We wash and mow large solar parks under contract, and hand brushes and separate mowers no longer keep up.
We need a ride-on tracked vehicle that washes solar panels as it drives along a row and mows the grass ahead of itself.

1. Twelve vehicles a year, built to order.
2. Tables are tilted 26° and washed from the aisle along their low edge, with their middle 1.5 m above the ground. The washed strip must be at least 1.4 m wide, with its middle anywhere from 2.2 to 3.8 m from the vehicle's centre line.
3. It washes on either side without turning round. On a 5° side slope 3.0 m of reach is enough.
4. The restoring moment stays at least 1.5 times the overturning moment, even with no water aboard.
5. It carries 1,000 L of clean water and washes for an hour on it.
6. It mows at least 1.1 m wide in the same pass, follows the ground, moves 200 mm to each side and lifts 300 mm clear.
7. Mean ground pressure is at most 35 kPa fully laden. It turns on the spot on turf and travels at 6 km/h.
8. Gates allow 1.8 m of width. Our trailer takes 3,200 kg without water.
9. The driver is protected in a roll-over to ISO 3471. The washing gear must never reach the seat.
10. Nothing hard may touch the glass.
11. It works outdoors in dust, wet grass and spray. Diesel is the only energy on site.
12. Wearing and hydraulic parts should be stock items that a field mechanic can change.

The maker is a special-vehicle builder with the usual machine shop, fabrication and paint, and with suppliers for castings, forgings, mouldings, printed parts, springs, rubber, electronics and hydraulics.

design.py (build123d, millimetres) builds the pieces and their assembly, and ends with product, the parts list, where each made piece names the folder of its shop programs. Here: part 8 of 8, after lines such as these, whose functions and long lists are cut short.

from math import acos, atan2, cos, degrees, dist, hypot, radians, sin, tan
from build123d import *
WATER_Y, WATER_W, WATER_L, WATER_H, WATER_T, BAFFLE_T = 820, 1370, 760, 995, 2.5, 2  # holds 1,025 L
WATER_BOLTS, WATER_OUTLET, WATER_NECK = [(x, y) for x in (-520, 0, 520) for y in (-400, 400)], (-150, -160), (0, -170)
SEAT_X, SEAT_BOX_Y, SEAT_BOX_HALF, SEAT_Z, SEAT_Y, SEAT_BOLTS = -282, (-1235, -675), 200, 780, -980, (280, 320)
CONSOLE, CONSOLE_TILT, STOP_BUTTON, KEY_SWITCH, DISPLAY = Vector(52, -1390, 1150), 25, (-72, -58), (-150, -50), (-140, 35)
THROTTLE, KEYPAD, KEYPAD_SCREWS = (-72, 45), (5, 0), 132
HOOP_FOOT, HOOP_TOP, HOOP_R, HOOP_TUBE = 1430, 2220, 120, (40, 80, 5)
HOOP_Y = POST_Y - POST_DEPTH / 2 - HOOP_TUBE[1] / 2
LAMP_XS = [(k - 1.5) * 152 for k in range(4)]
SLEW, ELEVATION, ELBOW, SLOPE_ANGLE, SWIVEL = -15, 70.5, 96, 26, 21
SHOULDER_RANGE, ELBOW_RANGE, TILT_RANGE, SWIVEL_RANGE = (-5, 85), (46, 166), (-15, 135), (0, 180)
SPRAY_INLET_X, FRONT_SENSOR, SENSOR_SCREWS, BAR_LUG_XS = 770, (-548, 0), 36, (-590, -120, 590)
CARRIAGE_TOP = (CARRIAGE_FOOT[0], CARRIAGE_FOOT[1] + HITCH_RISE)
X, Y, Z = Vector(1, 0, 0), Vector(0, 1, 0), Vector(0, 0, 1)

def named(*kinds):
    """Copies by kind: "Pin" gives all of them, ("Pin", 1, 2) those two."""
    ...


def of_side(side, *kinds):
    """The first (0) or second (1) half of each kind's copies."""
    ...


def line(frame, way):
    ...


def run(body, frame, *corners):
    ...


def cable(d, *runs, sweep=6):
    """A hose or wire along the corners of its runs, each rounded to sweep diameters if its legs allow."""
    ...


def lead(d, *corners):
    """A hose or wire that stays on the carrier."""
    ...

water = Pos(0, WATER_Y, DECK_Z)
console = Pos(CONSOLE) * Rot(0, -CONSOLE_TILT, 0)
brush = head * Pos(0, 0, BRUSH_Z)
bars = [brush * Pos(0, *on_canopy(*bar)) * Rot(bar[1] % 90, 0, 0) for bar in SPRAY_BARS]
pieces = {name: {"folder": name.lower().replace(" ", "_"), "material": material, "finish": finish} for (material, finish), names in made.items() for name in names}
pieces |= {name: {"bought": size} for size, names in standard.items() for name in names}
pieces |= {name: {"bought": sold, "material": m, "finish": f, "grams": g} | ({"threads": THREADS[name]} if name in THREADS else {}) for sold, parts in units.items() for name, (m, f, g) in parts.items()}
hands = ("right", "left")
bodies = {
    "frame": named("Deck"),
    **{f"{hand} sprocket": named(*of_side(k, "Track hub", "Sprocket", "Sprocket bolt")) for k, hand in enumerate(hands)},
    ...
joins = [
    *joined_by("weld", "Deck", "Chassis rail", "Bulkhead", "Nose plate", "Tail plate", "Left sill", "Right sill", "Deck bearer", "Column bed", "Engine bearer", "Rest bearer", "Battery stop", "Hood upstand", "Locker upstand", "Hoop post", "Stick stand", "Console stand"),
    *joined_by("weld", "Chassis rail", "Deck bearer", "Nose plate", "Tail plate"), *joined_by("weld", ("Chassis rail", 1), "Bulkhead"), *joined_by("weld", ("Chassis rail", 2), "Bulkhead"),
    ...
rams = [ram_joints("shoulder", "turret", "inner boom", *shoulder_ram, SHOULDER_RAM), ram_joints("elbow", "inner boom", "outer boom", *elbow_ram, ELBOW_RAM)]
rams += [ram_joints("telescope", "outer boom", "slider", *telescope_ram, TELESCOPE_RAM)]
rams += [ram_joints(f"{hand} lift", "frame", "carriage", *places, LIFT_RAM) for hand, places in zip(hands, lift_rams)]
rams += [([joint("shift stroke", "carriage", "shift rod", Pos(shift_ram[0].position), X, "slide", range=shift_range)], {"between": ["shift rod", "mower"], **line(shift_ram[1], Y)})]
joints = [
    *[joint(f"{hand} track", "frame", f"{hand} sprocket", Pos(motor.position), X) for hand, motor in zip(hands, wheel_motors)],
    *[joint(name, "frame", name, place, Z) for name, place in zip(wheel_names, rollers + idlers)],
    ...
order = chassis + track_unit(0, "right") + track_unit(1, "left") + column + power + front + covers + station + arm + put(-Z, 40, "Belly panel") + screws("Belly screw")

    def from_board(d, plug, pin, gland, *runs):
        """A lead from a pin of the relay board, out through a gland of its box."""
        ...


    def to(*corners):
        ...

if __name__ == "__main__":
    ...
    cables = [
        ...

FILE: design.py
        cable(6, run("frame", console, (DISPLAY[0], DISPLAY[1] + 15, -43), (DISPLAY[0], DISPLAY[1] + 15, -100), (*THROTTLE, -100), (*THROTTLE, -43))),  # and to the throttle
        lead(6, (-365, -888, 626), (-365, -888, 680), (-262, -948, 685), (-262, -948, 480), (-260, -1180, 480), (-554, -1180, 510), (-554, -1080, 500), (-554, -1080, 930)),  # right joystick
        lead(6, (-385, -888, 626), (-385, -888, 695), (-250, -940, 700), (-250, -940, 485), (-100, -1080, 470), (-10, -1080, 480), (-10, -1080, 930)),  # left joystick
        lead(12, (-365, -865, 626), (-365, -865, 710), (-252, -918, 721), (-253, -916, 480), (-153, -850, 470), (-153, 241, 471), (-217, 265, 546), (-324, 207, 678), (-416, 200, 632), (-440, 215, 620)),  # bank loom
        lead(8, (-385, -865, 626), (-385, -865, 725), (-272, -930, 735), (-272, -930, 520), (-309, -850, 520), (-309, -768, 520)),  # service loom
        lead(8, (-405, -865, 626), (-405, -865, 740), (-245, -932, 745), (-245, -932, 530), (200, -850, 530), (200, -850, 880), (361, -850, 880)),  # pump loom
        lead(6, (400, -770, 900), (400, -770, 935), (410, -630, 935), (410, -630, 900)),  # pump loom, on to the mower pump
        lead(8, (361, -880, 880), (215, -880, 880), (195, -1100, 950), (195, -1200, 950), (235, -1200, 950)),  # pump loom, on to the engine
        lead(6, (-249, -672, 520), (-249, -615, 520), (-245, -590, 478), (-220, -300, 485), (-220, 260, 485), (-249, 330, 520), (-249, 380, 520)),  # water pump's valve
        lead(6, (-249, 420, 520), (-249, 500, 520), (230, 500, 520), (230, 500, 400), (298, 500, 400)),  # on to the horn
        lead(6, (-309, -672, 520), (-309, -615, 520), (-260, -590, 470), (-20, -200, 475), (0, -165, 522), (0, -120, 522), (0, -120, 490)),  # slew sensor
        from_board(8, "lamps", 0, 6, to((-170, -860, 660), (-228, -938, 660), (-228, -938, 520), (74, -700, 440), (74, -500, 440), (74, -500, 1380), (74, -400, 1380), (114, -440, 1500), (114, -530, 1590), (74, -553, 1640), (74, -553, 2200), (-54, -520, 2300), (-54, -565, 2300))),  # work lamps
        *[lead(6, *[(SEAT_X + x, HOOP_Y + y, HOOP_TOP + z) for x, y, z in ((a - 20, 35, 80), (a - 20, 70, 80), (a - 80, 60, -40), (b + 20, 70, 80), (b + 20, 35, 80))]) for a, b in zip(LAMP_XS[1:], LAMP_XS)],  # from lamp to lamp
        lead(6, (-578, -590, 2310), (-620, -590, 2310), (-620, -535, 2260), (-580, -535, 2194), (-516, -593, 2194)),  # the lamps' earth, under a lamp's nut on the hoop
        lead(6, (-22, -565, 2300), (-22, -525, 2300), (150, -540, 2200), (197, -562, 2250), (197, -562, 2318)),  # beacon
        from_board(6, "lamps", 0, 2, to((-190, -830, 675), (-240, -935, 675), (-240, -935, 455), (200, -1150, 450), (250, -1720, 500), (250, -1720, 678), (340, -1780, 678), (340, -1832, 678))),  # left headlamp
        lead(6, (370, -1832, 678), (370, -1790, 678), (200, -1770, 760), (-200, -1770, 760), (-355, -1790, 678), (-355, -1832, 678)),  # right headlamp
    ]

    def drive(name, by, rated, peak, speed, brake=True):
        return {"joint": name, "by": named(*by), "rated": rated, "peak": peak, "speed": speed, "brake": brake}

    product = {
        "name": "Hymach Solar Clean tracked solar panel cleaning vehicle",
        "yearly": 12,
        "pieces": pieces,
        "bodies": bodies,
        "joins": joins,
        "joints": joints,
        "loops": [loop for _, loop in rams] + [{"between": ["upper link", "carriage"], **line(Pos(0, *CARRIAGE_TOP), X)}],
        "couples": [
            {"follows": "mower motor", "drive": "rotor", "between": ["Pulley-2", "Pulley-1"], "belt": "Belt-1"},
            *[{"follows": f"{hand} idler", "drive": f"{hand} track", "between": [f"Idler rim-{k + 1}", f"Sprocket-{k + 1}"], "belt": f"Track-{k + 1}"} for k, hand in enumerate(hands)],
        ],
        "stops": [{"joint": "swivel", "at": a - SWIVEL, "between": named("Head plate", "Swivel stop")} for a in SWIVEL_RANGE],
        "rolls": {"along": [0, -1, 0], "wheels": [[f"{hand} track", f"Sprocket-{k + 1}"] for k, hand in enumerate(hands)], "driven_by": "right track"},
        # At the ends of their ranges, where the load is small too, shoulder and elbow fall to 9,800 and 4,500; with the boom low the shoulder rises to 28,000
        # Port reliefs hold telescope and shift to their peaks, and the brush to 70 bar; the swivel has its own relief of 60 bar.
        # A track motor gives 625 cm3 x 300 bar (330 at the relief) x 0.9; turning on the spot on turf with a full tank takes 2,450.
        "drives": [
            *[drive(f"{hand} track", of_side(k, "Track motor", "Track hub"), 2690, 2950, 600) for k, hand in enumerate(hands)],
            drive("slew", ("Slew actuator", "Slew pinion"), 3000, 3500, 10),
            drive("shoulder", ("Shoulder barrel", "Shoulder rod"), 14000, 16400, 8),
            drive("elbow", ("Elbow barrel", "Elbow rod"), 10600, 12400, 10),
            drive("telescope", ("Telescope barrel", "Telescope rod"), 9000, 13000, 150),
            drive("tilt", ("Tilt actuator", "Tilt shaft"), 1700, 1950, 15),
            drive("swivel", ("Swivel drive", "Swivel ring"), 600, 900, 20),
            drive("brush", ("Brush motor", "Brush shaft"), 120, 170, 720, False),
            drive("mower lift", (("Lift barrel", 1), ("Lift rod", 1)), 6800, 7900, 10),
            drive("mower shift", ("Shift barrel", "Shift rod"), 9000, 13000, 100),
            drive("rotor", ("Mower motor", "Mower shaft"), 55, 80, 18300, False),
        ],
        "tools": [{"on": "Brush core-1", "at": line(brush, X)["at"], "payload_kg": 20}],
        "carries": [{"on": ["Seat-1"], "newtons": 1000}, {"on": ["Water base-1"], "newtons": 10000}],
        "cables": cables,
        "order": order,
        "show": [
            {"move": {"brush": 540, "mower lift": -17.5, "rotor": 720, "right track": 60}, "seconds": 1.5},
            {"move": {"brush": 1080, "telescope": 450, "shoulder": -8, "elbow": -16, "tilt": 8, "mower shift": 250, "rotor": 1440, "right track": 240}, "seconds": 2},
            {"move": {"brush": 1440, "telescope": 0, "shoulder": 8, "elbow": 0, "tilt": 0, "mower shift": 0, "rotor": 1800}, "seconds": 1},
            {"move": {"brush": 1800, "slew": 105, "swivel": 69, "mower shift": -150, "rotor": 2160}, "seconds": 2},
            {"move": {"brush": 2160, "slew": 0, "swivel": 0, "shoulder": 0, "mower lift": 0, "mower shift": 0, "right track": 300}, "seconds": 2},
        ],
        "spec": {
            "grams": 2400000,
            "volts": 12,
            "loads": [{"in": "Spray bar-1", "bar": 6}],
            "flows": [
                {"of": "water", "bar": 0.1, "in": tuple((water * Pos(*WATER_NECK, WATER_H + 40)).position), "out": tuple((water * Pos(*WATER_OUTLET, -20)).position), "bore": 25},
                *[{"of": "water", "bar": 6, "in": tuple((bar * Pos(SPRAY_INLET_X, -50, 0)).position), "out": tuple((bar * Pos(0, 0, -32)).position), "bore": 1} for bar in bars],
            ],
        },
    }
